Shipyard welders lay long fillets between the web of a tee stiffener and the shell plate, in cramped bays where a hand-held torch wanders and tires them. They need a small self-propelled welding carriage that travels along the stiffener and carries their air-cooled 180 A MIG torch at a steady speed.

One person must be able to put it on or take it off anywhere along the stiffener, and to free it from its drive and push it. It must not run back when the power is cut. It works among spatter, grinding dust and damp, on primed steel. Wire, gas and current come from a remote feeder. A separate control box supplies power, regulates speed from a voltage signal and holds the stop button.

It is a middle-priced working tool. The maker has a general machine shop with welding, sheet cutting and gear cutting, and can call on foundries, moulders, forges, spring makers and platers.

| Item | Target or limit |
|---|---|
| Volume | 10 a year |
| Flange (upright) | 83 to 87 mm high, 12 mm thick, 12.5 at most |
| Web | 6 mm, at the flange's mid height |
| Fillet root | 121.5 mm behind the flange's front face, above the web |
| Frame curve | 2.5 m radius or flatter |
| Speed | up to 16.5 mm/s |
| Pull | 150 N steady, 200 N peak |
| Torch and hanging hose | 20 N |
| Hose drag along the seam | 90 N, either way |
| Wire's shift from its aim under that drag | 1 mm at most |
| Correction of aim while running | 3 mm up, down, in and out, also combined |
| Size without hose | 300 mm long, 420 mm high, 300 mm in front of the flange |
| Mass without hose | 13 kg |
| Supply | 36 V DC, 40 W |

## Design

**What the seam asks**

The hard cases are 200 N of pull on primed steel, 90 N of hose drag high up at the torch, and a curved frame. Below, x runs along the stiffener.

**1. Holding on: pinch the flange**

At a friction of 0.3, 200 N of pull needs 200 / 0.3 = 670 N on the driven wheel. Magnets would have to pull that through primer and spatter. They would gather grinding dust and still need guides on a curve. The flange has two free edges, so I pinch it between them.

One driven wheel runs on the top edge and two sprung rollers run below, 124 mm apart. Each spring gives 82 N/mm × 3.8 mm = 310 N. With about 10 kg of carriage, the wheel carries 720 N and can pull 216 N. The rollers' bushes, at a friction near 0.1, take 2 × 310 × 0.1 × 7 / 13 = 33 N of it.

Two wheels above and one roller below would leave the driven wheel about half of that: 360 × 0.3 = 108 N, which is too little.

**2. Following a curved edge**

Wheel and rollers are spools with a 12.8 mm tread, so they guide as well as carry. Each fork stands on a round stem and can swivel, and the roller's square flanks steer it. Two bronze bushes carry each roller on a 14 mm shoulder bolt.

At 2.5 m radius the flange comes 121² / 5000 = 2.9 mm nearer at the shelf's outer end. A straight shelf edge, 3 mm from the flange, would almost touch. It is tapered by 2.5 mm.

**3. A low hose and stiff springs keep the wire still**

Held by the torch alone, the hose would pull about 115 mm above the wheel's contact: 90 N × 115 mm = 10.4 N m. The springs resist with 2 × 82 × 62² = 630 N m per radian, so the carriage would pitch by 0.95 degrees. The wire stands 49 mm from the wheel along x and would move 0.8 mm up or down, or 1.6 mm if the drag reverses after aiming.

A clip on the handle plate therefore holds the hose 4 mm above the contact. That leaves 90 N × 4 mm = 0.4 N m, and 0.03 mm at the wire. Drag that still reaches the torch through the hose's loop meets the same springs, so they stay stiff.

At the clip the hose pulls about 190 mm out from the flange instead of 65, and turns the carriage within its play. Each tread has 0.8 mm on a 12 mm flange and each roller 0.2 mm in its fork. The stem has 0.05 mm in its sleeve, which guides it over 31 mm; at the flange, 82 mm above the guide's middle, that becomes 2 × 0.05 × 82 / 31 = 0.26 mm. A reversal can thus move the wire in or out by 49 × 2 × 1.26 / 124 = 1.0 mm.

**4. Getting on and off anywhere**

Each spring stands on an M26 × 1.5 sleeve turned by a 27 mm spanner. Seven turns back give 10.5 mm. The first 3.5 mm slacken the spring, then a draw screw pulls the fork down by 7 mm. The wheel's rear disc is flared, so the carriage can tilt off once the torch is raised and drawn in. The sleeves suit flanges of 82 to 90 mm.

**5. A frame that reaches round**

A 66 × 3 mm tube joins a 4 mm lower plate to an 8 mm upper plate. Gussets stiffen the lower plate toward the rollers. From gusset to sleeve, 310 N × 22 mm on a 50 mm width gives about 51 MPa, and 112 MPa if a fork is screwed onto its stop at 680 N. Hose drag of 140 N sideways on each roller, 81 mm above the plate, adds up to 85 MPa. Mild steel, yielding at 235 MPa, carries the worst sum, 197 MPa.

**6. From 4,750 rpm to a crawl**

The tread is 26 mm across, so 16.5 mm/s is 12.1 rpm. A 25 W, 36 V brushed motor at 4,750 rpm needs 391:1. A 40 mm tread would need 600:1 and half as much torque again.

- Spur pair 17:43, module 0.5.
- Single-start worm on 36 bronze teeth, module 1.
- Spur pair 17:73, module 0.8.

The motor gives 0.05 N m. With 30% efficiency assumed, the wheel gets 0.05 × 391 × 0.3 = 5.9 N m. Peak pull, with the bushes' 33 N, needs 233 N × 13 mm = 3.0 N m, so the tread slips before the motor stalls. The worm's lead angle is 4.1 degrees, which should hold the carriage without a brake. Its bearings sit on m5 seats, as k5 can leave only 1 µm of grip and let an inner ring creep; they are bought with C3 clearance.

The wheel overhangs its rear 6002 bearing by 27.5 mm. At 720 N that bearing sees 720 × 93.2 / 65.7 = 1.02 kN, against a static rating of about 2.8 kN.

**7. Where the motor goes**

Laid straight out in front, the 154 mm motor would start behind 98 mm of case and 78 mm of gear unit. It would end 330 mm from the flange, beyond the limit. It therefore stands on top of the worm housing, leaning 22 degrees. A tachogenerator on its shaft gives the control box its speed signal.

**8. Freeing the wheel by hand**

The 73-tooth gear slides 9.9 mm on a feather key and clears the pinion by 0.9 mm. A lever and a yoke move it, and a sprung ball holds both positions. Pointed tooth ends let the gears find their way back. A dog clutch would do the same with more pieces.

**9. Aiming the torch**

A Tr 8 × 2 screw gives 80 mm of height in all, and an M6 screw 35 mm across. A bronze gib on a 60 degree dovetail takes up the cross arm's play and can lock it. A slit phenolic collar keeps welding current out of the bearings. The wire stands 41 degrees off the shell and trails by 11. A blunt finger also sits on the torch's shaft; it does not follow the seam.

**10. Making ten a year**

No volume here pays for dies.

- Frame, slide and handle plates: laser-cut mild steel. The frame is welded in a jig, and its threads and dowel holes are cut afterwards, so welding cannot shift them.
- Gear case and cover: sand-cast iron, with 1 degree of draft. A case milled solid would start as a 130 × 130 × 75 mm block of 9 kg. The sunk side panels would lock in the sand, so they are milled.
- Worm housing: sand-cast aluminium, bored from four sides.
- Finned housing, side cover and adapter: machined aluminium, which saves mass. Seats that must align are cut in one holding.
- Shafts and hard gears: 42CrMo4, turned and, where toothed, hobbed. The worm is case-hardened, and polished because it slides.
- Small collars and spacers: free-cutting bar.
- Bought: motor magnets and armature, brush gear, tachogenerator, torch, hose clip, sealed bearings, lip seals, bushes, keys and fasteners.

**11. Cables and hose**

One four-core cable enters a gland on the motor housing. Two cores feed the brushes. The other two carry the tachogenerator's signal through a coupler and a splice. The 15 mm torch hose runs in a loop from the torch to a lined clip on an ear of the handle plate, and hangs from there. One bolt opens the clip; its nut is welded behind the ear.

**Order of assembly**

1. Weld the frame and cut its threads.
2. Fit sleeves, forks, rollers and springs.
3. Build axle, sliding gear and yoke into the case; close it and key on the wheel.
4. Dowel and screw the case to the frame, over its packing plate.
5. Screw the adapter to the case's cover. Build worm gear and motor on the bench, plug them into it as one unit and fix that with four screws.
6. Fit the handle, then the slides and torch, and lay the hose in its clip.
7. Fit brushes and motor band last, then splice the tachogenerator's lead to the motor cable.

**Service**

The brushes change from outside, under the band. With the handle off, four screws free the whole drive unit.

**Check against the brief**

The model that follows still lacks the flange feelers, the sideways springing of the rollers, the stronger springs or rolling bearings for peak pull, and the seals and rust protection called for below; all must be in it before it is released.

| Target | Verdict |
|---|---|
| 10 a year | Met: no piece needs a die |
| Flange, web and root | Met: jaw 82 to 90 mm, tread 12.8 mm; the wire is set to this root |
| 2.5 m curve | Clearance met: 1.8 mm at the shelf's inner corner; guiding to be tested with a 12.5 mm flange: it bows by 62² / 5000 = 0.77 mm between wheel and rollers, of which treads, forks and stems give 0.3 + 0.1 + 0.13 = 0.53 mm. For the rest the carriage must lean, by 0.24 mm over the flange's 85 mm, or the rollers' sideways springing must yield |
| 16.5 mm/s | Met: 4,750 / 391 × 81.7 mm = 992 mm/min |
| 150 N steady, 200 N peak | Peak missed: 216 N at a friction of 0.3, less 33 N in the bushes, leaves 183 N, and wet primer may give less. Stronger springs or rolling bearings in the rollers are to be worked out, then both pulls tested |
| Torch load, 20 N | To be tested on the slides at full reach |
| Wire within 1 mm | Missed if the drag reverses after aiming: the springs give only 0.06 mm up or down, but play in treads, forks and sleeves up to 1.0 mm in or out. Play in the slides, bending and what the hose's loop passes on to the torch come on top. Both rollers must be sprung to one side of the flange, against the 90 × 190 / 124 = 140 N with which the drag pushes each of them; how is still to be worked out. The wire's shift has to be tested with drag both ways, and the loop tried over the whole range of aim |
| 3 mm correction | Met: 7 mm down, of which 4.7 are used when also drawn in; 34 up, 8 in, and about 5 out before the nozzle meets the shell |
| Size | Met: about 250 long, 360 high (380 with the torch raised and its grip swung up), 264 in front |
| 13 kg | About 10 kg estimated; to be weighed |
| 36 V, 40 W | Met: even at slip, 216 N × 16.5 mm/s / 0.3 = 12 W at the motor's shaft, which 40 W (1.1 A) cover at a motor efficiency of 30% |
| On and off anywhere; pushed by hand | To be tested |
| No running back | To be tested: polished, greased flanks may hold less well |
| Spatter, dust and damp | Not shown: gears and ball bearings are sealed in, but the lever's shaft and the rollers' bushes have no seals, and slide screws, wheel and rollers are bare steel. Seals and rust protection must be chosen, and tried in use |
| Middle price | Not costed; to be worked out from quotes before release |

**Trade-offs I accept**

- Nothing follows the seam. The operator watches the wire, corrects by crank and knob, and aims on a dry run in the welding direction.
- There is no end switch. The operator must stop while the leading roller is still on the flange. A late stop drops about 10 kg off the end, and that I do not accept: a feeler switch ahead of each roller, wired through two more cores into the stop button's circuit, must cut motor and arc where the flange ends, at the cost of a little more seam left over. Until then a safe stop at a free end is missed. To be worked out are a place clear of the swivelling forks and of the flange as the carriage tilts on or off, a seal against spatter and dust, the distance ahead of the roller that stops the carriage in time, and the leads from both sides to the motor cable.
- At a free end that leaves at least 111 mm of seam one way, or 13 mm the other, to finish by hand.

design.py (build123d, millimetres) builds the pieces and their assembly, and ends with product, the parts list, where each made piece names the folder of its shop programs. Its other words: bodies: what moves as one, the first standing still; joins: how the copies of a body hold; joints: a tree, each at 0 in the pose drawn; stops: copies that meet at the end of a range; couples: gears, screws, belts and cables; followers: pushed along until they touch; springs: their two ends; cables: drawn only; order: each copy with the way it comes from, and how far; show: about six seconds of the product at work; stands: false if it is held, hung or bolted down; mounted: what a wall, door or bench holds; pushed: stays until it is moved on; carries: the load of its use; yearly: how many are made in a year; spec: the ratings, loads, sizes and flows of such a product; drives: what moves each axis; tools: tool points with their payload. Part 1 of 4:

FILE: design.py
"""Welding carriage that rides on the flange of a ship's tee stiffener and lays the fillet between web and shell."""
from functools import cache
from math import acos, atan2, cos, degrees, hypot, pi, radians, sin, sqrt, tan

from build123d import *


# ---------------------------------------------------------------- fits and threads
RUN = 0.05  # play of a running fit, off the shaft
PILOT = 0.04  # play of a spigot in its register
TIGHT = 0.025  # interference of a press fit
FIT = 0.008  # interference of a bearing's inner ring on its k5 shaft
WORM_FIT = 0.013  # the same on the worm's m5 seats; its 698 bearings have C3 clearance
ARMATURE_FIT = 0.015  # of the armature's stack on the rotor shaft
SEAT_PLAY = 0.01  # the outer ring stands still and slides in its H7 seat
UNDERSIZE = 0.02  # of the reamer for a dowel that must stay put
SEAM = 0.1  # play of a drawn rod in a hole where it is bonded
END_PLAY = 0.3  # of a shaft between its bearings
SLIP = 0.03  # a keyed hub is bored over size to pass along a bearing's seat
GRIND = 0.15  # stock a side on faces that are ground to size
EDGE = 0.4  # chamfer of turned edges
EDGE_BREAK = 0.3  # round the milled faces of gear case and cover; it is cut but not drawn
LEAD_IN = 0.5  # chamfer at the mouth of a seat
GASKET_T = 0.5
JOINT_LINE = 0.4  # width and depth of the seams on bought housings
PITCH = {3: 0.5, 4: 0.7, 5: 0.8, 6: 1.0, 8: 1.25, 10: 1.5}  # ISO metric coarse
CLEAR = {3: 3.4, 4: 4.5, 5: 5.5, 6: 6.6, 8: 9.0, 10: 11.0}  # ISO 273 medium
CAP_HEAD = {3: 5.5, 4: 7, 5: 8.5, 8: 13}  # ISO 4762
HEXAGON = {4: (7, 3.2, 2.8), 5: (8, 4.7, 3.5), 6: (10, 5.2, 4), 8: (13, 6.8, 5.3), 10: (16, 8.4, 6.4)}  # across flats, nut, bolt head
WASHER = {4: (4.3, 9, 0.8), 5: (5.3, 10, 1), 6: (6.4, 12, 1.6), 8: (8.4, 16, 1.6), 10: (10.5, 20, 2)}  # ISO 7089
BEARING = {"608": (8, 22, 7), "698": (8, 19, 6), "6000": (10, 26, 8), "6001": (12, 28, 8), "6002": (15, 32, 9)}  # ISO 15
SEAT_D = {name: outside + SEAT_PLAY for name, (_, outside, _) in BEARING.items()}
E_CLIP = {4: (9, 0.7), 6: (12, 0.7)}  # DIN 6799: outside and thickness by groove
KEY_SEAT = {2: (1.2, 1.0), 4: (2.5, 1.8)}  # DIN 6885: depth in shaft and hub by width
SLIDING_KEY_PLAY = 0.07  # DIN 6885: a hub that slides on its key is broached to the wide end of D10
COUNTERSINK = 2.24  # ISO 10642: head to thread

# ---------------------------------------------------------------- the work: a tee stiffener on the shell
FLANGE_Y, FLANGE_T, FLANGE_Z, FLANGE_H = 53, 12, 282, 85
WEB_T, SHELL_Y, SHELL_T, SHELL_H = 6, 174.5, 6, 85
WORK_LENGTH = 640

# ---------------------------------------------------------------- frame
LOWER_Z, LOWER_T, LOWER_R, LOWER_END_R = 199, 4, 38, 25
COLUMN_Y, COLUMN_D, COLUMN_H, VENT_D = 7, 66, 90, 6
COLUMN_WALL = 3
PLUNGER_X, PLUNGER_Y = 62, 61
BOSS_D, BOSS_NECK_D, BOSS_H, BOSS_Z, BOSS_PLAY = 40, 37, 14, 193, 0.4
GUSSET_T, GUSSET_L, GUSSET_H, GUSSET_LAND = 4, 27, 60, 3
GUSSET_ANGLE = degrees(atan2(PLUNGER_Y - COLUMN_Y, PLUNGER_X))
GUSSET_TURNS = (GUSSET_ANGLE, 180 - GUSSET_ANGLE)
MIDDLE_GUSSET_L, MIDDLE_GUSSET_TURN = 44, 90
TAB_FROM, TAB_TO, TAB_PLAY = 8, 18, 0.2  # a tab places each gusset in the lower plate, and the three gussets place the column
UPPER_Z = LOWER_Z + LOWER_T + COLUMN_H
UPPER_T, UPPER_MARGIN = 8, 3
PACKING_T, PACKING_MARGIN = 2, 1.5
FOOT_X, FOOT_FRONT, FOOT_BACK, FOOT_R, FOOT_H = 51, -14, 33, 14, 17
LEDGE_X, LEDGE_H = 38.5, 2.8  # the foot is milled up to this ledge
FOOT_SCREWS = [(side * FOOT_X, y) for side in (1, -1) for y in (FOOT_FRONT, FOOT_BACK)]
DOWEL_D, DOWEL_IN_FOOT = 6, 10
FOOT_DOWELS = [(side * FOOT_X, (FOOT_FRONT + FOOT_BACK) / 2) for side in (1, -1)]
COLLAR_D, COLLAR_H, COLLAR_STEP_D, COLLAR_STEP = 22, 6, 18, 2
SHELF_T, SHELF_LEFT, SHELF_RIGHT, SHELF_FRONT, SHELF_BACK = 5, -121, -42, -23, 50
SHELF_NOTCH_X, SHELF_NOTCH_Y = -76, 43  # room for the left roller
SHELF_TAPER = 2.5  # the back edges of shelf and slide plate fall away outward, and clear a frame curved to 2 m radius
SPRUNG_BOLT, FIXED_BOLT = (-103, -16), (-94, 42)
BOLT_HOLES = {SPRUNG_BOLT: 5.1, FIXED_BOLT: 6.1}  # drilled close, so that the two bolts place the slides and bear in shear what pull the hose's loop passes on

# ---------------------------------------------------------------- plungers
SLEEVE_Z, SLEEVE_D, SLEEVE_PITCH, SLEEVE_AF, SLEEVE_HEAD, SLEEVE_NECK, SLEEVE_H = 180, 26, 1.5, 27, 10, 3, 35.5
# The sleeves set the jaw for flanges of 82 to 90 mm. Seven turns back lower the rollers by 7 mm, and the carriage swings on or off.
SLEEVE_UP, SLEEVE_DOWN = BOSS_Z - SLEEVE_Z - SLEEVE_HEAD, SLEEVE_Z + SLEEVE_H + SLEEVE_PITCH - BOSS_Z
THRUST_BORE, THRUST_D, THRUST_T = 12.25, 24, 1.5  # ISO 6525; on it the sleeve turns under its spring
DRAW_Z, DRAW_HEAD_D, DRAW_HEAD = 175, 15, 6  # the spring is set right when this head stands 5 mm out of the hexagon
DRAW_THREAD, DRAW_RELIEF, DRAW_SLOT_W, DRAW_SLOT = 11, 2, 2, 2
STEM_D, STEM_SPIGOT_D, STEM_PIN_D, STEM_PIN_L = 12, 10, 3, 30
PLUNGE_UP, PLUNGE_DOWN = 3.5, 4.5  # stroke of the fork in its sleeve
SPRING_D, SPRING_WIRE, SPRING_COILS, SPRING_H, SPRING_FREE = 20.6, 3.4, 3.25, 24, 27.8  # 82 N/mm, so that even with all the hose's drag at the torch they let the wire move by less than its own thickness
SPRING_Z = SLEEVE_Z + SLEEVE_H + THRUST_T
FORK_Z = SPRING_Z + SPRING_H
FORK_W, FORK_L, FORK_BASE, CHEEK_T, CHEEK_R, FORK_SHOULDER, FORK_CORNER = 32, 40, 6, 4, 13.5, 8, 2
FORK_BOSS_D, FORK_BOSS = 13.2, SPRING_H - PLUNGE_DOWN  # guides the spring, and stops short of its solid length
TREAD_D, TREAD_W = 26, FLANGE_T + 0.8
AXLE_Z = FLANGE_Z - TREAD_D / 2
ROLLER_D, ROLLER_L, ROLLER_LEAD_IN, ROLLER_CORNER = 35, FORK_L - 2 * CHEEK_T - 0.2, 1.5, 0.5
ROLLER_TREAD = FLANGE_Y + (FLANGE_T - TREAD_W) / 2 - PLUNGER_Y + ROLLER_L / 2
BUSH_D, BUSH_L = 18, 15
BOLT_D, BOLT_AF, BOLT_HEAD, BOLT_END, BOLT_SPIGOT, BOLT_RELIEF = 14, 17, 7, 51, 3.5, 2.5
BOLT_HEAD_GAP = 0.3  # under the head, so that the nut clamps the front cheek to the shoulder and cannot draw the fork shut

# ---------------------------------------------------------------- gear case; its own x is the product's, y is up from the wheel axle, z is out of the split face
WHEEL_Z = FLANGE_Z + FLANGE_H + TREAD_D / 2
CASE_Z = UPPER_Z + UPPER_T + PACKING_T
CASE_W, CASE_H, CASE_DEPTH, CASE_R, CASE_EDGE_R, CAST_BLEND, DRAFT = 73, 130, 68, 5, 4, 2, 1
CASE_BOTTOM = CASE_Z - WHEEL_Z
CASE_TOP = CASE_BOTTOM + CASE_H
SPLIT_Y = FOOT_FRONT - FOOT_R
PARTING = -FOOT_R
CASE_WALL, ROOM_R = 5, 5
COVER_SCREW_X, TOP_SCREW, MID_SCREW, LOW_SCREW, COVER_DOWEL_Y = 29.5, CASE_TOP - 6.5, -21, CASE_BOTTOM + 6.5, 34
COVER_SCREWS = [(side * COVER_SCREW_X, y) for side in (1, -1) for y in (TOP_SCREW, MID_SCREW, LOW_SCREW)]
COVER_DOWELS = [(side * COVER_SCREW_X, -side * COVER_DOWEL_Y) for side in (1, -1)]
LUGS = [(1, TOP_SCREW, CASE_TOP), (1, -COVER_DOWEL_Y, MID_SCREW), (1, CASE_BOTTOM, LOW_SCREW), (-1, COVER_DOWEL_Y, CASE_TOP), (-1, MID_SCREW, MID_SCREW), (-1, CASE_BOTTOM, LOW_SCREW)]
LUG_R, LUG_DEPTH, COVER_THREAD, COVER_DOWEL_D, COVER_DOWEL_L = 5, 16, 9, 3, 10
DOWEL_IN_COVER, DOWEL_SLOT_W, DOWEL_SLOT_L = 4, COVER_DOWEL_D + PILOT, 4  # the first dowel places the cover; the second only clocks it, in a slot
AXLE_BOSS_D, AXLE_BOSS_IN, AXLE_BOSS_OUT, AXLE_SEAT = 42, -55, -72, -64
AXLE_SEAL_D, AXLE_SEAL_W, AXLE_SEAL_SEAT, AXLE_HOLE_D = 24, 5, -70, 20
PANEL_X, PANEL_RIM, PANEL_R, PANEL_RIB, PANEL_LOW = 35.5, 5, 6.5, 12, CASE_BOTTOM + 24  # the sunk panels in the sides would lock in the sand and are milled
LEVER_UP, LEVER_BOSS_D, LEVER_BOSS_X, LEVER_BOSS_SLOPE = 18, 27, 43, 25
LEVER_PAD_D, LEVER_PAD_X, FAR_PAD_X, FAR_BEARING = 16, 30, -29, 4.5
COVER_T, COVER_FLANGE, COVER_INSET, COVER_SLOPE, COVER_CORNER, COVER_EDGE_R = 14.5, 5, 2, 10, 11, 7
COVER_PAD_D, COVER_PAD = 56, 2  # the round seat of the drive unit
COVER_TOP = COVER_T + COVER_PAD
POCKET_X, POCKET_H, POCKET_R, POCKET_FLARE, POCKET_SLOPE, CORNER_POCKET = 24.5, 10, 3, 25, 12, 21
SPOT_D, SPOT_Z = 8, 4
COVER_SEAT = 10  # depth of the axle's front bearing

# ---------------------------------------------------------------- gear train
PINION_TEETH, PRESSURE_ANGLE = 17, 20
FINAL_MODULE, FINAL_TEETH, FINAL_BACKLASH = 0.8, 73, 0.08
POINT_ANGLE, POINT_DEPTH = 60, 2.2  # the ends of the teeth that slide into mesh are pointed
PRIMARY_MODULE, PRIMARY_TEETH, PRIMARY_BACKLASH = 0.5, 43, 0.05
WORM_MODULE, WORM_D, WORM_TEETH, WORM_BACKLASH, WORM_FACE = 1, 14, 36, 0.16, 8
WORM_LEAD = pi * WORM_MODULE
LEAD_ANGLE = degrees(atan2(WORM_MODULE, WORM_D))
FINAL_CENTRES = FINAL_MODULE * (PINION_TEETH + FINAL_TEETH) / 2
PRIMARY_CENTRES = PRIMARY_MODULE * (PINION_TEETH + PRIMARY_TEETH) / 2
WORM_CENTRES = (WORM_D + WORM_MODULE * WORM_TEETH) / 2
RATIO = PRIMARY_TEETH / PINION_TEETH * WORM_TEETH * FINAL_TEETH / PINION_TEETH
MOTOR_RPM = 4750
INPUT_X = -3
INPUT_DOWN = sqrt(FINAL_CENTRES**2 - INPUT_X**2)
SHAFT_D, KEY_W = 12, 4
GEAR_Y, GEAR_FACE, GEAR_HUB_D, GROOVE_D, GROOVE_W, GROOVE_RIM = -6, 8, 26, 20, 5.2, 3
SHIFT_ANGLE = 16
SHIFT = LEVER_UP * sin(radians(SHIFT_ANGLE))
GROOVE_Y = FOOT_FRONT - SHIFT
HUB_Y = GROOVE_Y - GROOVE_W / 2 - GROOVE_RIM
FRONT_BEARING_Y = SPLIT_Y - GASKET_T - COVER_SEAT + END_PLAY
REAR_BEARING_Y = SPLIT_Y - AXLE_BOSS_IN
AXLE_COLLAR_D, STOP_RING_D, AXLE_END = 19, 15, 87
GEAR_KEY_Y, GEAR_KEY_L, WHEEL_KEY_Y, WHEEL_KEY_L = -6, 28, 58, 16
WHEEL_D, WHEEL_L = 54, 27
WHEEL_FLARES = (0.5, 4)  # the rear disc opens by 16 degrees, so that the carriage swings on and off anywhere along the flange
WHEEL_Y = FLANGE_Y + (FLANGE_T - WHEEL_L) / 2
WHEEL_DISC = (WHEEL_L - TREAD_W) / 2

# ---------------------------------------------------------------- release lever
LEVER_SHAFT_D, LEVER_SHAFT_FROM, LEVER_SHAFT_IN_HUB, HUB_PIN_AT, HUB_PIN_D = 8, FAR_PAD_X - FAR_BEARING + 0.6, 8, 4, 3
HUB_D, HUB_L, HUB_GAP, ROD_X = 17, 18, 0.2, 56.5
LEVER_D, LEVER_RISE, LEVER_L, LEVER_BEND, LEVER_R, LEVER_TAIL, LEVER_ROOT = 6, 10, 104, 82, 24, 22, 5
GRIP_D, GRIP_WAIST_D, GRIP_STEPS, GRIP_ON, GRIP_MOUTH_D, GRIP_MOUTH = 13, 10.5, (9, 16, 26), 14, 8.5, 4
ARM_X, ARM_T, ARM_HUB_D, ARM_TIP_D, ARM_PIN_D, ARM_PIN_L, CROSS_PIN_D = 14.5, 6, 14, 10, 5, 10, 2
SECTOR_R, SECTOR_FROM, SECTOR_CORNER, HORN_R, HORN_BLEND, BRIDGE, NOTCH_D, NOTCH_R, YOKE_PIN_L = 13.5, -55, 2, 16, 9, 4.5, 4, 14.3, 20
HORN_TURN = -90 - SHIFT_ANGLE - degrees(acos((FOOT_R + GASKET_T - SECTOR_CORNER) / HORN_R))  # the yoke's horn meets the cover when the drive is released
BALL_D, DETENT_WIRE, DETENT_COILS, DETENT_L, DETENT_FREE, DETENT_SCREW_L, DETENT_THREAD = 5, 0.9, 4.5, 7.5, 9.3, 5, 6.5  # 42 N on the ball hold 0.65 N m, 5 N at the lever's end
DETENT_D = BALL_D - 0.1
DETENT_SEAT = sqrt(BALL_D**2 - (DETENT_D - 2 * DETENT_WIRE)**2) / 2  # from the ball's centre to the spring's end, in which it nests
NOTCH_EDGE = (SECTOR_R**2 + NOTCH_R**2 - NOTCH_D**2 / 4) / (2 * NOTCH_R)
BALL_R = NOTCH_EDGE + sqrt(BALL_D**2 / 4 - SECTOR_R**2 + NOTCH_EDGE**2)
BALL_X = -ARM_X - ARM_T / 2

# ---------------------------------------------------------------- drive unit; its own y runs up along the motor, z toward the handle
LEAN = 22
BODY_HALF, BODY_RIGHT, BODY_BOTTOM, BODY_R, BARREL_D = 16, 26, -30, 9, 31
MOTOR_X = PRIMARY_CENTRES - WORM_CENTRES
FIN_SIDE, FIN_R = 70, 6
LOW_FIN_SIDE, LOW_FIN_FROM, LOW_FIN_T, DECK_FROM, DECK = 67, 32.5, 4.3, 46.5, 52
LABEL_W, LABEL_H, LABEL_T = 24, 22, 1
WHEEL_ROOM_D, WORM_SEAT, WORM_NECK_D, CHAMBER_FROM, CHAMBER_D, PINION_ROOM_D = 41, 28, 15, 30, 24, 14
REGISTER_D, REGISTER = 58, 2.5
STUDS = [(x * 30, y * 30) for x in (1, -1) for y in (1, -1)]
STUD_L = 16
CAP_T, CAP_PCD, CAP_THREAD = 3, 25, 6
SIDE_LEFT, SIDE_RIGHT, SIDE_HALF, SIDE_R, SIDE_T, SIDE_L, ADAPTER_L = -24, 25, 26, 6, 6, 23.5, 21.5
SIDE_HUB_D, LOBE_R, LOBE_BLEND, RIB_T, RIB_R = 36, 6, 2.1, 2, 23
LOBES = [(x * 18, y * 11.5) for x in (1, -1) for y in (1, -1)]
SIDE_SCREWS = [(x, y * 22) for x in (18, -11.5) for y in (1, -1)]
SIDE_SPIGOT, SIDE_BORE, SIDE_PILOT_D, SIDE_PILOT, ADAPTER_GRIP, ADAPTER_BORE_D, ADAPTER_THREAD = 3.5, 22, 26, 2, 17, 7.5, 9.5
SIDE_SEAL_W, SIDE_SEAL_SEAT, ADAPTER_HOLE_D = 4, 10, 18
SIDE_FACE = BODY_HALF + GASKET_T
UNIT_Y = SPLIT_Y - GASKET_T - COVER_TOP - ADAPTER_L - SIDE_FACE
WORM_HUB_D, WORM_HUB, SPACER_D, END_WASHER_T = 20, 11, 16, 3
LAY_SEAT = SIDE_FACE - SIDE_SPIGOT + BEARING["6001"][2]
LAY_COLLAR_D, LAY_NECK_D, LAY_NECK, LAY_END, LAY_KEY_L, PINION_FACE = 16, 11.4, 12, 34, 16, 10
LAY_RAMP = 2  # leads the seal's lip onto its land
WORM_HALF, WORM_SHANK_D, WORM_END, PRIMARY_FROM, PRIMARY_FACE, PRIMARY_HUB_D, PRIMARY_KEY_L = 10, 11, 47.5, 32, 6, 11.4, 6
WORM_PLAY = 0.1
HANDLE_W, HANDLE_H, HANDLE_T, HANDLE_R, HANDLE_D, HANDLE_L, HANDLE_SPIGOT_D, HANDLE_THREAD = 74, 56, 3, 5, 12, 85, 8, 10.5
HANDLE_FOOT_D, HANDLE_FOOT, HANDLE_BEAD_D, HANDLE_BEAD = 17, 3, 13.5, 2.5

# ---------------------------------------------------------------- motor; z is the height above the layshaft along the motor's axis
FOOT_TOP, FIN_ROOT_D, FIN_T, FIN_BLEND, FINS, HOUSING_TOP = 57, 71, 2.5, 2, (70, 81, 92, 103), 111
FLOOR, MOTOR_BORE, FLOOR_HOLE_D, FIELD_STOP_D = 62, 54, 19, 50
CAN_BANDS = [(67, 118), (66, 125), (65, 141), (63.5, 151)]
CAN_TOP = CAN_BANDS[-1][1]
BELL_D, BELL_TOP_D, BELL_TOP = 62, 56, 166
SPIGOT, BELL_ROOM_D, BELL_BEARING, BELL_HOLE_D, TIE_SEAT, TIE_L, TIE_BORE_D = 2, 34, 154, 17, 155, 100, 7.5
WAVE_D, WAVE_BORE, WAVE_T, WAVE_H, WAVE_PRESS = 21.6, 17, 0.25, 1.2, 0.2  # the wave washer that preloads the rotor's bearings
ENTRY_ANGLE, ENTRY_Z, ENTRY_FACE, GLAND_D, GLAND_PITCH, GLAND_AF, ENTRY_SPOT_D = 213, 103.5, 34, 10, 1, 12, 19
TIE_R, TACHO_R = 22.5, 21.5
BAND_Z, BAND_W, BAND_T, BAND_END, BAND_SCREW_X, BAND_SPACER_D, BAND_SPACER = FINS[2], 10, 1, 20, 13.5, 8, 6
BAND_REAR_END = 7  # the rear leg ends past its brush cap, and its one screw stands beside the gear case, where a straight key reaches it
BAND_SPOT = 31.5  # where the thread of the band's screws begins
TACHO_D, TACHO_TOP, TACHO_FLANGE, TACHO_EAR_R, TACHO_CAP_D, TACHO_CAP = 27, 203, 4.5, 6, 14, 3
TACHO_LID, TACHO_PLUG_D, TACHO_SLOT, TACHO_BOX_LID, TACHO_BOX_EAVES, TACHO_RIVET_OUT = 2, 7, 1, 1.5, 1, 19.5
TACHO_BOX_ANGLE, TACHO_BOX_OUT, TACHO_BOX_W, TACHO_BOX_FROM, TACHO_BOX_TO = 134, 25, 13, 179, 200
TACHO_ROTOR_D, TACHO_ROTOR_FROM, TACHO_ROTOR_TO, TACHO_NECK_D, TACHO_STUB_D, TACHO_STUB_TO, TACHO_THREAD = 13, 172, 188, 7, 5, 196, 7
ROTOR_NECK_D, ROTOR_NECK_TO, ROTOR_COLLAR_D, ROTOR_SEAT_TO = 7, 47, 14, 135
COMMUTATOR_D, COMMUTATOR, WINDING_D, ARMATURE_D, STACK, AIR_GAP = 24, (86, 98), 30, 36, (112, 145), 0.5
BRUSH_W, BRUSH_H, BRUSH_L, BRUSH_CAP_D, BRUSH_CAP, BRUSH_CAP_PITCH = 3, 4, 12, 6, 3, 0.75  # the two brushes are changed through caps under the band
BRUSH_TUBE_D, BRUSH_HEAD_D, BRUSH_TUBE_FROM, BRUSH_SEAT, BRUSH_OUT = 7, 9, 14, 29, FIN_SIDE / 2 - 0.1

# ---------------------------------------------------------------- height slide
SLIDE_T, SLIDE_RIGHT = 5, -72
SLIDE_Z = UPPER_Z + SLIDE_T
SCREW_X, SCREW_Y = -114, 21
POST_T, POST_W, POST_H, POST_BAR, WINDOW_W, WINDOW_R, POST_SCREW_Y, POST_THREAD = 12, 38, 171, 7, 18, 2, 14, 9
POST_WEB = 2  # closes the window behind the screw
LEAD_D, LEAD_PITCH, LEAD_ROOT_D, LEAD_FLANK, JOURNAL_D, JOURNAL_TOP = 8, 2, 5.5, 15, 5, 181  # Tr 8 x 2, DIN 103
RAISE, LOWER = 34, 46
SADDLE_Z, SADDLE_H, SADDLE_LEG, SADDLE_FRONT, SADDLE_THIN, SADDLE_STEP_Y, SLIDE_PLAY = 399, 33.5, 7, 7, 2.5, -9.5, 0.08
NUT_W, NUT_H, NUT_IN, NUT_R = 15, 22, 2.5, 2.5
NUT_Z = SLIDE_Z + POST_H - POST_BAR - RAISE - NUT_H
KEEPER_T = 6
KEEPER_SCREWS = [(side * (POST_W + SADDLE_LEG) / 2, z) for side in (1, -1) for z in (5, SADDLE_H - 5)]
STOP_PIN_D, STOP_PIN_L, STOP_PIN_OUT = 5, 12, 4
RAIL_FROM, RAIL_TO, RAIL_OUT, RAIL_LOW, RAIL_HIGH = 3, 25, 7, 6, 7
BEVEL_ANGLE, BEVEL, BEVEL_TO, LIP_GAP, BEVEL_PLAY = 60, 1.6, 5, 0.2, 0.03  # rail and gib bear on a dovetail, so the gib's screws take up all play and lock the arm
BEVEL_RISE = BEVEL * tan(radians(BEVEL_ANGLE))
BEVEL_FROM = BEVEL_TO - BEVEL_RISE
GIB_T, GIB_SCREWS, GIB_SCREW_OUT, GIB_SCREW_L = 2.2, (6, 22), 4.5, 10
GIB_DIMPLE_D, GIB_DIMPLE, TONGUE_W, TONGUE_H = 3.2, 0.5, 2, 1.5  # a tongue in the upper rail holds the gib in
CRANK_Z, CRANK_T, CRANK_R, CRANK_HUB_D, CRANK_END_D, CRANK_ANGLE = 472, 6, 32, 10, 12, 245
CRANK_GRIP_D, CRANK_GRIP_TOP_D, CRANK_GRIP_H, CRANK_SPIGOT_D = 5.5, 7.5, 25, 4
LOCK_Y, LOCK_UP, LOCK_HUB_D, LOCK_NECK, LOCK_L, LOCK_ROD_X = 35, 16, 10, 9, 22, 17
LOCK_ROD_D, LOCK_TILT, LOCK_UPRIGHT, LOCK_BEND, LOCK_R, LOCK_TAIL, LOCK_FREE, LOCK_TURN = 5, 15, 17, 80, 14, 28, 40, 172
CLAMP_SPRING_D, CLAMP_SPRING_WIRE, CLAMP_SPRING_COILS, CLAMP_SPRING_H, CLAMP_SPRING_FREE, BOLT_SPACER_D, BOLT_SPACER = 10, 1.2, 2, 6.5, 9.3, 10, 3
CLAMP_SPRING_Z = SLIDE_Z + WASHER[5][2]

# ---------------------------------------------------------------- cross slide and torch holder
CROSS_X = SCREW_X - POST_T / 2 - SADDLE_FRONT
CROSS_Z = SADDLE_Z + RAIL_LOW + 9
CROSS_SIDE, CROSS_FRONT, SWIVEL_Y, SWIVEL_D, EYE_D, EYE_T, EYE_BLEND, EYE_BOSS_D = 18, 2, 63, 12, 27, 10.5, 3, 24
CROSS_OUT, CROSS_IN = 27, 8
CROSS_SCREW_IN, CROSS_NUT_Y, CROSS_NUT_D, CROSS_NUT_L, CROSS_PIN_HOLE, CROSS_SLOT_W, CROSS_SLOT_DEPTH, CROSS_SLOT_R = 10, 39, 9.5, 14.5, 4.5, 8.5, 15, 1.5
CROSS_NUT_AF, CROSS_SLOT_END_R = CROSS_SLOT_W - RUN, 2.5  # the nut stands between the rails; its flats prop the slot's walls when the gib locks the arm
NUT_PIN_D, NUT_PIN_L = 4, 10
CROSS_SLOT_FROM = CROSS_NUT_Y - CROSS_NUT_D / 2 - CROSS_OUT - 0.8
CROSS_SLOT_TO = CROSS_NUT_Y + CROSS_NUT_D / 2 + CROSS_IN
CLIP_RELIEF_IN, CLIP_RELIEF_SPAN = 0.9, 7.7  # drilled corners let the clip turn against the slot's end
CLIP_RELIEFS = [(CROSS_SLOT_FROM - SWIVEL_Y + CLIP_RELIEF_IN, side * CLIP_RELIEF_SPAN / 2) for side in (1, -1)]
CROSS_BAR_END = SWIVEL_Y - 8
CROSS_GROOVE_W, CROSS_SCREW_FROM = 2.5, -13.5
PAD_FROM, PAD_TO, PAD_W, PAD_T = -26, -17, 8, 1
LUG_W, LUG_DROP, SLIT, PINCH_DROP = 14, 22, 1, 17.5
KNOB_STEPS = [(15, 7), (13, 8.5), (15, 18.8), (28, 28)]
KNOB_DISH_D, KNOB_DISH, KNOB_AF, KNOB_BORE, KNOB_PIN = 21, 5, 26.4, 16, 12
SWIVEL_FROM, SWIVEL_HEAD_D, FINGER_X = -160, 14, -88
SWIVEL_AF, SWIVEL_THREAD, SQUARE_PLAY = 8, 13, 0.06  # the end screw clamps the holder plate to the square's shoulder
SQUARE_SHORT = 0.6  # the square ends inside the holder plate, even one rolled thin, so that the washer bears on the plate
PLATE_WASHER_D, PLATE_WASHER_T = 10.5, 3  # it bridges the square hole without dishing
CIRCLIP_GROOVE_D, CIRCLIP_T, CIRCLIP_W, CIRCLIP_LUG, CIRCLIP_EYE_D = 11.5, 1, 1.7, 3.3, 1.7  # DIN 471, 12 mm
TIP_UP, TIP_DOWN = 43.3, 58.7  # where the raised torch meets the gear case
FINGER_ANGLE, FINGER_STEM_D, FINGER_D, FINGER_AF, FINGER_STEPS = 35, 6, 11, 12, (44, 54, 72)  # a blunt stub that stays clear of the work; the operator aims by the wire's end
FINGER_COLLAR_D, FINGER_COLLAR, FINGER_THREAD = 22, 10, 9  # the finger is its collar's set screw, and the shaft stays whole
# The wire stands 41 degrees off the shell, trails by 11 degrees and points at the root from 16 mm; the nozzle clears shell and web by 5 and 7 mm.
# The neck is bent and rolled for this fillet, and the nozzle is as wide as 180 A need
TORCH_X, TORCH_UP, TORCH_PITCH, TORCH_ROLL = -25, 22.5, 30, 30
TORCH_W, TORCH_H, TORCH_L, TORCH_COLLAR_D, TORCH_COLLAR, NECK_D, NECK_STRAIGHT, NECK_R, NECK_BEND = 22, 27, 88, 16, 21, 10, 23, 40, 22
TORCH_RING, TORCH_CUP, TORCH_CUP_WALL = 5, 3, 1
TORCH_SCREWS, TORCH_SCREW_Y, TORCH_SCREW_D, TORCH_SCREW_SUNK = ((1, -76), (-1, -30)), -7, 4.5, 3.5
NECK_THREAD_D, NECK_PITCH, NECK_THREAD, GAS_D, GAS_HOLE_D, CUP_DEPTH, CONTACT_D, WIRE_D = 12, 1, 12, 3, 2, 24, 6, 1
NOZZLE_D, NOZZLE_BORE, NOZZLE_FROM, NOZZLE_TO, STICK_OUT = 14, 12, 52, 105, 14
NECK_SHOULDER_D = 15
NECK_NUT_AF, NECK_NUTS = 13, ((16, 22), (25, 31))
CLAMP_R, CLAMP_T = 13, 20
CLAMP_FOOT, CLAMP_SCREW_UP = 5.5, 10
CLAMP_SCREWS = [(side * CLAMP_T / 4, CLAMP_SCREW_UP) for side in (1, -1)]
HOLDER_T, HOLDER_LOBE, HOLDER_LOBE_R, HOLDER_HOLE_D, HOLDER_EYE_R, HOLDER_EAR_R = 5, (-36, -8), 15, 8, 10, 6
HOLDER_X = TORCH_X - CLAMP_R

# ---------------------------------------------------------------- cables
HOSE_D, CABLE_D, TACHO_CABLE_D, LEAD_WIRE_D, TWINE_D = 15, 5.5, 4, 1.6, 1.2
COUPLER_W, COUPLER_T, COUPLER_L, COUPLER_SEAM = 15, 9, 24, 0.5
HOSE_CLIP_AT, HOSE_CLIP_EAR = (-12, 27), 7  # its bolt on the handle plate; the hose then pulls level with the wheel's contact, and hardly pitches the carriage
HOSE_CLIP_SIDE, HOSE_CLIP_UP, HOSE_CLIP_D, HOSE_CLIP_W, HOSE_CLIP_TAIL = 17, 10.2, 20, 12, 2

BELOW, ABOVE = (Align.CENTER, Align.CENTER, Align.MAX), (Align.CENTER, Align.CENTER, Align.MIN)


def polar(radius, angle, centre=(0, 0)):
    return centre[0] + radius * cos(radians(angle)), centre[1] + radius * sin(radians(angle))


def turned_by(point, angle, centre=(0, 0)):
    return polar(hypot(*point), degrees(atan2(point[1], point[0])) + angle, centre)


def core(size):
    """Tap drill of a metric thread."""
    return round(size - PITCH[size] + 0.001, 1)


ADAPTER_SCREWS = [turned_by(lobe, LEAN, (INPUT_X, -INPUT_DOWN)) for lobe in LOBES]
CAP_SCREWS = [polar(CAP_PCD / 2, 45 + 90 * k) for k in range(4)]
TIE_SCREWS = [polar(TIE_R, ENTRY_ANGLE + turn) for turn in (90, -90)]
TACHO_SCREWS = [polar(TACHO_R, ENTRY_ANGLE + turn) for turn in (0, 180)]
ARM_TURN = 90 + LEVER_RISE - SHIFT_ANGLE
NOTCHES = [polar(NOTCH_R, -90 + side * SHIFT_ANGLE) for side in (1, -1)]


# ================================================================ sketches and cutters
def half_section(outside, inside=(), start=0.0, edge=EDGE):
    """Half section of a turned piece. Steps are (diameter, end) or (diameter, diameter, end) for a taper; outer corners are chamfered."""

    def run(steps):
        points, z = [], start
        for *diameters, end in steps:
            points += [(diameters[0] / 2, z), (diameters[-1] / 2, end)]
            z = end
        return points

    ring = run(outside) + run(inside or [(0, outside[-1][-1])])[::-1]
    ring = [Vector(p) for k, p in enumerate(ring) if p != ring[k - 1]]
    points = []
    for before, corner, after in zip(ring[-1:] + ring, ring, ring[1:] + ring[:1]):
        back, on = before - corner, after - corner
        sharp = corner.X > 0 and on.normalized().cross(back.normalized()).Z > 0.9
        cut = round(min(edge, 0.4 * back.length, 0.4 * on.length), 2)
        points += [corner + back.normalized() * cut, corner + on.normalized() * cut] if sharp and cut >= 0.15 else [corner]
    with BuildSketch(Plane.XZ) as section:
        Polygon(*points, align=None)
    return section.sketch


def belt(*circles):
    """Outline drawn tight round circles (x, y, radius), listed anticlockwise."""
    spans = []
    for (x0, y0, r0), (x1, y1, r1) in zip(circles, circles[1:] + circles[:1]):
        spans.append(degrees(atan2(y1 - y0, x1 - x0) - acos((r0 - r1) / hypot(x1 - x0, y1 - y0))))
    with BuildSketch() as outline:
        with BuildLine():
            for k, (x, y, r) in enumerate(circles):
                CenterArc((x, y), r, spans[k - 1], (spans[k] - spans[k - 1]) % 360)
                *far, far_r = circles[(k + 1) % len(circles)]
                Line(polar(r, spans[k], (x, y)), polar(far_r, spans[k], far))
        make_face()
    return outline.sketch


def slab(x0, x1, y0, y1, radius=0):
    with BuildSketch() as outline:
        with Locations(((x0 + x1) / 2, (y0 + y1) / 2)):
            RectangleRounded(x1 - x0, y1 - y0, radius) if radius else Rectangle(x1 - x0, y1 - y0)
    return outline.sketch


def teeth(module, count, backlash):
    """Involute gear outline with a tooth on +x."""
    pitch, angle = module * count / 2, radians(PRESSURE_ANGLE)
    base, tip, root = pitch * cos(angle), pitch + module, pitch - 1.25 * module

    def half(r):
        roll = acos(min(base / r, 1))
        return degrees((pi * module / 2 - backlash) / (2 * pitch) + tan(angle) - angle - tan(roll) + roll)

    radii = [root + (tip - root) * k / 5 for k in range(6)]
    with BuildSketch() as outline:
        with BuildLine():
            for middle in [360 * k / count for k in range(count)]:
                Spline([polar(r, middle - half(r)) for r in radii])
                CenterArc((0, 0), tip, middle - half(tip), 2 * half(tip))
                Spline([polar(r, middle + half(r)) for r in radii[::-1]])
                CenterArc((0, 0), root, middle + half(root), 360 / count - 2 * half(root))
        make_face()
    return outline.sketch


def tooth_points(module, count):
    """V grooves down from z = 0 along the gaps of a gear with a tooth on +x; they leave the teeth pointed."""
    root, over = module * (count / 2 - 1), 0.2
    half = (POINT_DEPTH + over) * tan(radians(POINT_ANGLE / 2))
    with BuildPart() as groove:
        with BuildSketch(Plane.YZ.offset(root)):
            Polygon((0, -POINT_DEPTH), (half, over), (-half, over), align=None)
        extrude(amount=3 * module)
        with Locations((root, 0, over)):
            Cone(0, half, POINT_DEPTH + over, align=BELOW)
    return [Rot(0, 0, 360 * (k + 0.5) / count) * groove.part for k in range(count)]


@cache
def drilled(diameter, depth):
    """A hole down from z = 0."""
    with BuildPart() as hole:
        Cylinder(diameter / 2, depth, align=BELOW)
    return hole.part


@cache
def tapped(size, depth):
    """A blind thread down from z = 0, drilled three pitches deeper."""
    with BuildPart() as hole:
        Cylinder(size / 2, depth, align=BELOW)
        Cylinder(core(size) / 2, depth + 3 * PITCH[size], align=BELOW)
    return hole.part


@cache
def seat(diameter, depth):
    """A bored seat down from z = 0, with its lead-in."""
    with BuildPart() as hole:
        Cylinder(diameter / 2, depth, align=BELOW)
        Cone(diameter / 2, diameter / 2 + LEAD_IN, LEAD_IN, align=BELOW)
    return hole.part


@cache
def countersunk(size, depth):
    with BuildPart() as hole:
        Cylinder(CLEAR[size] / 2, depth, align=BELOW)
        Cone(size / 2, size * COUNTERSINK / 2, size * (COUNTERSINK - 1) / 2, align=BELOW)
    return hole.part


def key_seat(shaft, z, length, width=KEY_W):
    """DIN 6885 keyseat on the +x side of a shaft along z."""
    with BuildPart() as pocket:
        with BuildSketch(Plane((shaft / 2 - KEY_SEAT[width][0], 0, z), (0, 0, 1), (1, 0, 0))):
            SlotOverall(length, width)
        extrude(amount=width)
    return pocket.part


def keyway(bore, width=KEY_W, play=RUN):
    """DIN 6885 keyway, D10 wide, on the +x side of a bore."""
    return slab(0, bore / 2 + KEY_SEAT[width][1], -(width + play) / 2, (width + play) / 2)


def helix_groove(root_d, tip_d, root_w, flank, lead):
    """One right-hand turn of a trapezoidal groove, starting on +x at z = 0."""
    out = tip_d / 2 + 0.2
    wide = root_w / 2 + (out - root_d / 2) * tan(radians(flank))
    with BuildPart() as groove:
        with BuildSketch(Plane.XZ):
            Polygon((root_d / 2, -root_w / 2), (out, -wide), (out, wide), (root_d / 2, root_w / 2), align=None)
        sweep(path=Helix(lead, lead, root_d / 2, mode=Mode.PRIVATE), is_frenet=True)
    return groove.part


def radial(angle, radius, z):
    """A place on the side of a round piece, with its z pointing outward."""
    return Rot(0, 0, angle) * Location((radius, 0, z), (0, 90, 0))


def bent_rod(diameter, first, angle, radius, last):
    """A rod from the origin along +x, bent toward +y."""
    with BuildPart() as rod:
        with BuildLine() as path:
            Line((0, 0), (first, 0))
            bend = JernArc((first, 0), (1, 0), radius, angle)
            Line(bend @ 1, bend @ 1 + (bend % 1) * last)
        with BuildSketch(Plane.YZ):
            Circle(diameter / 2)
        sweep(path=path.line)
    return rod.part


def ring(bore, outside, length, edge=0.0):
    with BuildPart() as part:
        revolve(half_section([(outside, length)], [(bore, length)], edge=edge), Axis.Z)
    return part.part


def hexagon(flats, z0, z1):
    """A hexagon with its corners turned off at both ends."""
    corner = flats / sqrt(3)
    rise = (corner - flats / 2) * tan(radians(30))
    with BuildPart() as head:
        with BuildSketch(Plane.XY.offset(z0)):
            RegularPolygon(corner, 6)
        extrude(amount=z1 - z0)
        revolve(half_section([(flats - 0.2, 2 * corner + 0.1, z0 + rise + 0.09), (2 * corner + 0.1, z1 - rise - 0.09), (2 * corner + 0.1, flats - 0.2, z1)], start=z0, edge=0), Axis.Z, mode=Mode.INTERSECT)
    return head.part


# ================================================================ frame
def foot_outline(margin):
    reach = FOOT_R + margin
    return slab(-FOOT_X - reach, FOOT_X + reach, FOOT_FRONT - reach, FOOT_BACK + reach, reach)


def make_lower_plate():
    with BuildPart() as plate:
        extrude(belt((0, COLUMN_Y, LOWER_R), (PLUNGER_X, PLUNGER_Y, LOWER_END_R), (-PLUNGER_X, PLUNGER_Y, LOWER_END_R)), LOWER_T)
        with Locations((PLUNGER_X, PLUNGER_Y), (-PLUNGER_X, PLUNGER_Y)):
            Hole((BOSS_NECK_D + BOSS_PLAY) / 2)
        for turn in (*GUSSET_TURNS, MIDDLE_GUSSET_TURN):
            slot = slab(COLUMN_D / 2 + TAB_FROM - TAB_PLAY, COLUMN_D / 2 + TAB_TO + TAB_PLAY, -GUSSET_T / 2 - TAB_PLAY, GUSSET_T / 2 + TAB_PLAY)
            extrude(Location((0, COLUMN_Y), turn) * slot, LOWER_T, mode=Mode.SUBTRACT)
        with Locations((0, COLUMN_Y)):
            Hole(VENT_D / 2)  # vents the column
    return plate.part


def make_column():
    with BuildPart() as column:
        with BuildSketch():
            Circle(COLUMN_D / 2)
            Circle(COLUMN_D / 2 - COLUMN_WALL, mode=Mode.SUBTRACT)
        extrude(amount=COLUMN_H)
    return column.part


def make_gusset(length=GUSSET_L):
    with BuildPart() as gusset:
        with BuildSketch():
            Polygon((0, 0), (length, 0), (length, GUSSET_LAND), (GUSSET_LAND, GUSSET_H), (0, GUSSET_H), align=None)
            add(slab(TAB_FROM, TAB_TO, -LOWER_T, 0))
        extrude(amount=GUSSET_T)
    return gusset.part


def make_middle_gusset():
    return make_gusset(MIDDLE_GUSSET_L)


def make_plunger_boss():
    with BuildPart() as boss:
        revolve(half_section([(BOSS_D, LOWER_Z - BOSS_Z), (BOSS_NECK_D, BOSS_H)], edge=0), Axis.Z)
        chamfer(boss.edges().sort_by(Axis.Z)[-1], 1)
        chamfer(boss.edges().sort_by(Axis.Z)[0], EDGE)
        Hole(SLEEVE_D / 2)
    return boss.part


def make_upper_plate():
    with BuildPart() as plate:
        extrude(foot_outline(UPPER_MARGIN), UPPER_T)
        with Locations(FOOT_SCREWS):
            Hole(8 / 2)
        with Locations(FOOT_DOWELS):
            Hole((DOWEL_D - UNDERSIZE) / 2)
    return plate.part


def make_shelf():
    with BuildPart() as shelf:
        with BuildSketch():
            Polygon((SHELF_LEFT, SHELF_FRONT), (SHELF_RIGHT, SHELF_FRONT), (SHELF_RIGHT, SHELF_NOTCH_Y), (SHELF_NOTCH_X, SHELF_NOTCH_Y), (SHELF_NOTCH_X, SHELF_BACK), (SHELF_LEFT, SHELF_BACK - SHELF_TAPER), align=None)
            fillet(vertices(), 1)
        extrude(amount=SHELF_T)
        for at, diameter in BOLT_HOLES.items():
            with Locations(at):
                Hole(diameter / 2)
        with Locations([(x, y) for x, y in FOOT_SCREWS + FOOT_DOWELS if x < 0]):
            Hole(CLEAR[8] / 2)  # room for tap, reamer and the screws' tips
    return shelf.part


def make_packing_plate():
    with BuildPart() as plate:
        extrude(foot_outline(PACKING_MARGIN), PACKING_T)
        with Locations(FOOT_SCREWS):
            Hole(CLEAR[8] / 2)
        with Locations(FOOT_DOWELS):
            Hole(CLEAR[DOWEL_D] / 2)
    return plate.part


def make_foot_collar():
    with BuildPart() as collar:
        revolve(half_section([(COLLAR_D, COLLAR_H - COLLAR_STEP), (COLLAR_STEP_D, COLLAR_H)], [(CLEAR[8], COLLAR_H)]), Axis.Z)
    return collar.part


# ================================================================ plungers
SLEEVE_POCKET = DRAW_Z + DRAW_HEAD + PLUNGE_UP - SLEEVE_Z
STEM_Z = DRAW_Z + DRAW_HEAD
STEM_SHOULDER = FORK_Z - FORK_BOSS - STEM_Z
STEM_L = FORK_Z + FORK_BASE - STEM_Z
STEM_STEPS = [(STEM_D - RUN, STEM_SHOULDER), (STEM_SPIGOT_D - PILOT, STEM_L)]
STEM_THREAD = DRAW_THREAD + 2 * PITCH[6]
DRAW_L = DRAW_HEAD + DRAW_THREAD
AXLE_UP = AXLE_Z - FORK_Z


def make_plunger_sleeve():
    """Turned with a spanner; its fine thread locks itself under the spring's load."""
    with BuildPart() as sleeve:
        add(hexagon(SLEEVE_AF, 0, SLEEVE_HEAD))
        revolve(half_section([(SLEEVE_D - 2 * SLEEVE_PITCH, SLEEVE_HEAD + SLEEVE_NECK), (SLEEVE_D, SLEEVE_H)], start=1), Axis.Z)
        Hole(STEM_D / 2)
        Cylinder((DRAW_HEAD_D + 1) / 2, SLEEVE_POCKET, align=ABOVE, mode=Mode.SUBTRACT)  # room for the draw screw's head
    return sleeve.part


def make_plunger_stem():
    """With the fork's pin along x."""
    with BuildPart() as stem:
        revolve(half_section(STEM_STEPS), Axis.Z)
        with Locations(Rot(180, 0, 0)):
            add(tapped(6, STEM_THREAD), mode=Mode.SUBTRACT)
        with Locations(radial(0, 0, STEM_L - FORK_BASE / 2)):
            Hole(STEM_PIN_D / 2)
    return stem.part

def make_draw_screw():
    """Tight against the stem's end. Its head keeps the fork captive, and draws it down when the sleeve is backed off."""
    with BuildPart() as screw:
        revolve(half_section([(DRAW_HEAD_D, DRAW_HEAD), (4.6, DRAW_HEAD + DRAW_RELIEF), (6, DRAW_L)]), Axis.Z)
        Box(DRAW_HEAD_D, DRAW_SLOT_W, DRAW_SLOT, align=ABOVE, mode=Mode.SUBTRACT)
    return screw.part


def make_fork():
    with BuildPart() as fork:
        with BuildSketch(Plane.XZ):
            add(slab(-FORK_W / 2, FORK_W / 2, 0, FORK_SHOULDER))
            add(belt((0, AXLE_UP, CHEEK_R), (3 - FORK_W / 2, FORK_SHOULDER, 3), (FORK_W / 2 - 3, FORK_SHOULDER, 3)))
        extrude(amount=FORK_L / 2, both=True)
        with BuildSketch(Plane.YZ):
            add(slab(CHEEK_T - FORK_L / 2, FORK_L / 2 - CHEEK_T, FORK_BASE, 2 * AXLE_UP, FORK_CORNER))
        extrude(amount=FORK_W, both=True, mode=Mode.SUBTRACT)
        Cylinder(FORK_BOSS_D / 2, FORK_BOSS, align=BELOW)
        with Locations(Location((0, 0, -FORK_BOSS), (180, 0, 0))):
            add(seat(STEM_SPIGOT_D, FORK_BOSS + FORK_BASE), mode=Mode.SUBTRACT)
        with Locations(radial(90, FORK_L / 2, FORK_BASE / 2)):
            add(drilled(STEM_PIN_D, STEM_PIN_L + 1), mode=Mode.SUBTRACT)
        with Locations(Plane.XZ.offset(FORK_L / 2) * Pos(0, AXLE_UP)):
            add(drilled(10, CHEEK_T), mode=Mode.SUBTRACT)
        with Locations(Plane.XZ.offset(CHEEK_T - FORK_L / 2) * Pos(0, AXLE_UP)):
            add(drilled(BOLT_D, CHEEK_T), mode=Mode.SUBTRACT)
    return fork.part


def make_roller():
    """Its square flanks cannot climb the flange, and steer the fork along a curved frame."""
    tread_to, flank = ROLLER_TREAD + TREAD_W, ROLLER_D - 2 * ROLLER_LEAD_IN
    steps = [(ROLLER_D, ROLLER_TREAD - ROLLER_LEAD_IN), (ROLLER_D, flank, ROLLER_TREAD), (TREAD_D, tread_to), (flank, ROLLER_D, tread_to + ROLLER_LEAD_IN), (ROLLER_D, ROLLER_L)]
    with BuildPart() as roller:
        revolve(half_section(steps, [(BUSH_D, ROLLER_L)], edge=LEAD_IN), Axis.Z)
        fillet(roller.edges().filter_by(GeomType.CIRCLE).filter_by(lambda e: abs(e.radius - TREAD_D / 2) < 0.01), ROLLER_CORNER)
    return roller.part


BOLT_SHOULDER = FORK_L - CHEEK_T
BOLT_STEPS = [(BOLT_D - RUN, BOLT_SHOULDER), (10 - PILOT, BOLT_SHOULDER + BOLT_SPIGOT), (7.8, BOLT_SHOULDER + BOLT_SPIGOT + BOLT_RELIEF), (10, BOLT_END)]


def make_axle_bolt():
    with BuildPart() as bolt:
        add(hexagon(BOLT_AF, -BOLT_HEAD, -BOLT_HEAD_GAP))
        revolve(half_section(BOLT_STEPS, start=-1, edge=0.3), Axis.Z)
    return bolt.part


def make_plunger_spring():
    return ring(SPRING_D - 2 * SPRING_WIRE, SPRING_D, SPRING_H)


# ================================================================ gear case
def case_outline():
    return slab(-CASE_W / 2, CASE_W / 2, CASE_BOTTOM, CASE_TOP, CASE_R)


def room_outline(lugs):
    """The inside of the case, with or without the lugs that take the cover's screws and dowels."""
    half = CASE_W / 2 - CASE_WALL
    with BuildSketch() as room:
        add(slab(-half, half, CASE_BOTTOM + CASE_WALL + 1, CASE_TOP - CASE_WALL, ROOM_R))
        for side, low, high in LUGS if lugs else []:
            add(slab(*sorted((side * (COVER_SCREW_X - LUG_R), side * CASE_W)), low - LUG_R, high + LUG_R, LUG_R - 1), mode=Mode.SUBTRACT)
    return room.sketch


def case_shell(stock=0):
    """The outside of the case as it leaves the sand; stock stands on the faces that are machined."""
    with BuildPart() as shell:
        parted = Plane.XY.offset(PARTING) * slab(-CASE_W / 2, CASE_W / 2, CASE_BOTTOM - 2 * CASE_R, CASE_TOP, CASE_R)
        extrude(parted, stock - PARTING, taper=DRAFT)
        extrude(parted, -CASE_DEPTH - PARTING, taper=DRAFT)
        fillet(shell.faces().sort_by(Axis.Z)[0].edges(), CASE_EDGE_R)
        split(bisect_by=Plane.XZ.offset(stock - CASE_BOTTOM), keep=Keep.BOTTOM)
        with Locations((0, 0, -CASE_DEPTH)):
            Cone(AXLE_BOSS_D / 2 - 1, AXLE_BOSS_D / 2, -AXLE_BOSS_OUT - CASE_DEPTH, align=BELOW)
        fillet(shell.edges().filter_by(GeomType.CIRCLE).filter_by(lambda e: abs(e.radius - AXLE_BOSS_D / 2) < 0.01), CAST_BLEND)
        boss = LEVER_BOSS_X + stock - CASE_W / 2 + 1
        with Locations(Plane.YZ.offset(CASE_W / 2 - 1) * Pos(LEVER_UP, PARTING)):
            Cone(LEVER_BOSS_D / 2, LEVER_BOSS_D / 2 - boss * tan(radians(LEVER_BOSS_SLOPE)), boss, align=ABOVE)
    return shell.part


def drafted(low, high):
    """What lies between two heights of the case that close in from the parting."""
    with BuildPart() as wedge:
        for way in (1, -1):
            extrude(Plane.XY.offset(PARTING) * slab(-CASE_H, CASE_H, low, high), way * CASE_DEPTH, taper=DRAFT)
    return wedge.part


def case_foot(stock=0):
    back = FOOT_X - (FOOT_BACK - FOOT_FRONT) * tan(radians(DRAFT))
    with BuildPart() as foot:
        with BuildSketch(Plane((0, CASE_BOTTOM - stock, SPLIT_Y), (1, 0, 0), (0, 1, 0))):
            add(belt((FOOT_X, FOOT_FRONT, FOOT_R), (back, FOOT_BACK, FOOT_R), (-back, FOOT_BACK, FOOT_R), (-FOOT_X, FOOT_FRONT, FOOT_R)))
        extrude(amount=2 * FOOT_H)
        add(drafted(-CASE_H, CASE_BOTTOM + FOOT_H + LEDGE_H), mode=Mode.INTERSECT)
    return foot.part


def case_body(stock=0):
    """Shell and foot, blended into each other."""
    with BuildPart() as body:
        add([case_shell(stock), case_foot(stock)])
        ledge = body.edges().filter_by(lambda e: abs(e.center().Y - CASE_BOTTOM - FOOT_H - LEDGE_H) < LEDGE_H / 2)
        fillet(ledge.filter_by(lambda e: abs(e.center().X) < CASE_W / 2 and -CASE_DEPTH - 1 < e.center().Z < -1), CAST_BLEND)
    return body.part


def case_room(stock=0):
    """What the core leaves free."""
    with BuildPart() as room:
        extrude(room_outline(False), CASE_WALL - CASE_DEPTH)
        fillet(room.faces().sort_by(Axis.Z)[0].edges(), 3)
        extrude(slab(-CASE_W, CASE_W, 2 * CASE_BOTTOM, 2 * CASE_TOP), -LUG_DEPTH, mode=Mode.SUBTRACT)
        extrude(Plane.XY.offset(stock) * room_outline(True), -LUG_DEPTH - stock)
        with Locations((0, 0, AXLE_BOSS_IN)):
            Cone(AXLE_BOSS_D / 2 + 1, AXLE_BOSS_D / 2, CASE_DEPTH + AXLE_BOSS_IN, align=BELOW, mode=Mode.SUBTRACT)
        fillet(room.edges().filter_by(GeomType.CIRCLE).filter_by(lambda e: e.radius > AXLE_BOSS_D / 2 + 0.1), CAST_BLEND)
        with Locations(Plane.YZ.offset(LEVER_PAD_X - stock) * Pos(LEVER_UP, PARTING)):
            Cylinder(LEVER_PAD_D / 2, CASE_WALL, align=ABOVE, mode=Mode.SUBTRACT)
        with Locations(Plane.YZ.offset(FAR_PAD_X) * Pos(LEVER_UP, PARTING)):
            Cylinder(LEVER_PAD_D / 2, CASE_WALL, align=BELOW, mode=Mode.SUBTRACT)
    return room.part


def side_panels(side):
    """The sunk panels in one side of the case; they run out in its draft."""
    with BuildSketch(Plane.YZ.offset(side * PANEL_X)) as panels:
        add(slab(PANEL_LOW, MID_SCREW - PANEL_RIB / 2, -2 * CASE_DEPTH, -PANEL_RIM, PANEL_R))
        add(slab(MID_SCREW + PANEL_RIB / 2, CASE_TOP - PANEL_RIM, -2 * CASE_DEPTH, -PANEL_RIM, PANEL_R))
        if side > 0:
            with Locations((LEVER_UP, PARTING)):
                Circle(LEVER_BOSS_D / 2, mode=Mode.SUBTRACT)
            fillet([v for v in vertices() if abs(hypot(v.X - LEVER_UP, v.Y - PARTING) - LEVER_BOSS_D / 2) < 0.01 and abs(v.Y + PANEL_RIM) < 0.01], PANEL_R)
    return panels.sketch


def make_gear_case():
    with BuildPart() as case:
        add(case_body())
        add(case_room(), mode=Mode.SUBTRACT)
        for side in (1, -1):
            extrude(slab(*sorted((side * LEDGE_X, side * 2 * FOOT_X)), CASE_BOTTOM + FOOT_H, CASE_BOTTOM + 2 * FOOT_H), -2 * CASE_DEPTH, mode=Mode.SUBTRACT)
            extrude(side_panels(side), CASE_WALL, dir=(side, 0, 0), mode=Mode.SUBTRACT)
        with Locations((0, 0, AXLE_BOSS_IN)):
            add(seat(SEAT_D["6002"], AXLE_BOSS_IN - AXLE_SEAT), mode=Mode.SUBTRACT)
            add(drilled(AXLE_HOLE_D, AXLE_BOSS_IN - AXLE_BOSS_OUT), mode=Mode.SUBTRACT)
        with Locations((0, 0, AXLE_SEAT)):
            add(seat(AXLE_SEAL_D, AXLE_SEAT - AXLE_SEAL_SEAT), mode=Mode.SUBTRACT)
        with Locations(COVER_SCREWS):
            add(tapped(4, COVER_THREAD), mode=Mode.SUBTRACT)
        with Locations(COVER_DOWELS):
            add(drilled(COVER_DOWEL_D, COVER_DOWEL_L * 0.7), mode=Mode.SUBTRACT)
        sole = Plane((0, CASE_BOTTOM, SPLIT_Y), (1, 0, 0), (0, -1, 0))
        with Locations([sole * Pos(x, -y) for x, y in FOOT_SCREWS]):
            add(drilled(CLEAR[8], FOOT_H), mode=Mode.SUBTRACT)
        with Locations([sole * Pos(x, -y) for x, y in FOOT_DOWELS]):
            add(drilled(DOWEL_D, DOWEL_IN_FOOT + 1), mode=Mode.SUBTRACT)
        with Locations(Plane.YZ.offset(LEVER_BOSS_X) * Pos(LEVER_UP, PARTING)):
            add(seat(LEVER_SHAFT_D, LEVER_BOSS_X - FAR_PAD_X + FAR_BEARING), mode=Mode.SUBTRACT)
    return case.part


def cover_pockets():
    """The floors of the scallops in which the cover's screws sit, on its right side."""
    flare = POCKET_H / 2 + (CASE_W - POCKET_X) * tan(radians(POCKET_FLARE))
    with BuildSketch() as middle:
        Polygon((POCKET_X, MID_SCREW - POCKET_H / 2), (CASE_W, MID_SCREW - flare), (CASE_W, MID_SCREW + flare), (POCKET_X, MID_SCREW + POCKET_H / 2), align=None)
        fillet(vertices().group_by(Axis.X)[0], POCKET_R)
    with BuildSketch() as top:
        Polygon((CASE_W / 2 - CORNER_POCKET - 10, CASE_TOP + 10), (CASE_W / 2 + 10, CASE_TOP - CORNER_POCKET - 10), (CASE_W / 2 + 10, CASE_TOP + 10), align=None)
    return middle.sketch, top.sketch, slab(POCKET_X, CASE_W, CASE_BOTTOM - 10, LOW_SCREW + POCKET_H / 2, POCKET_R)
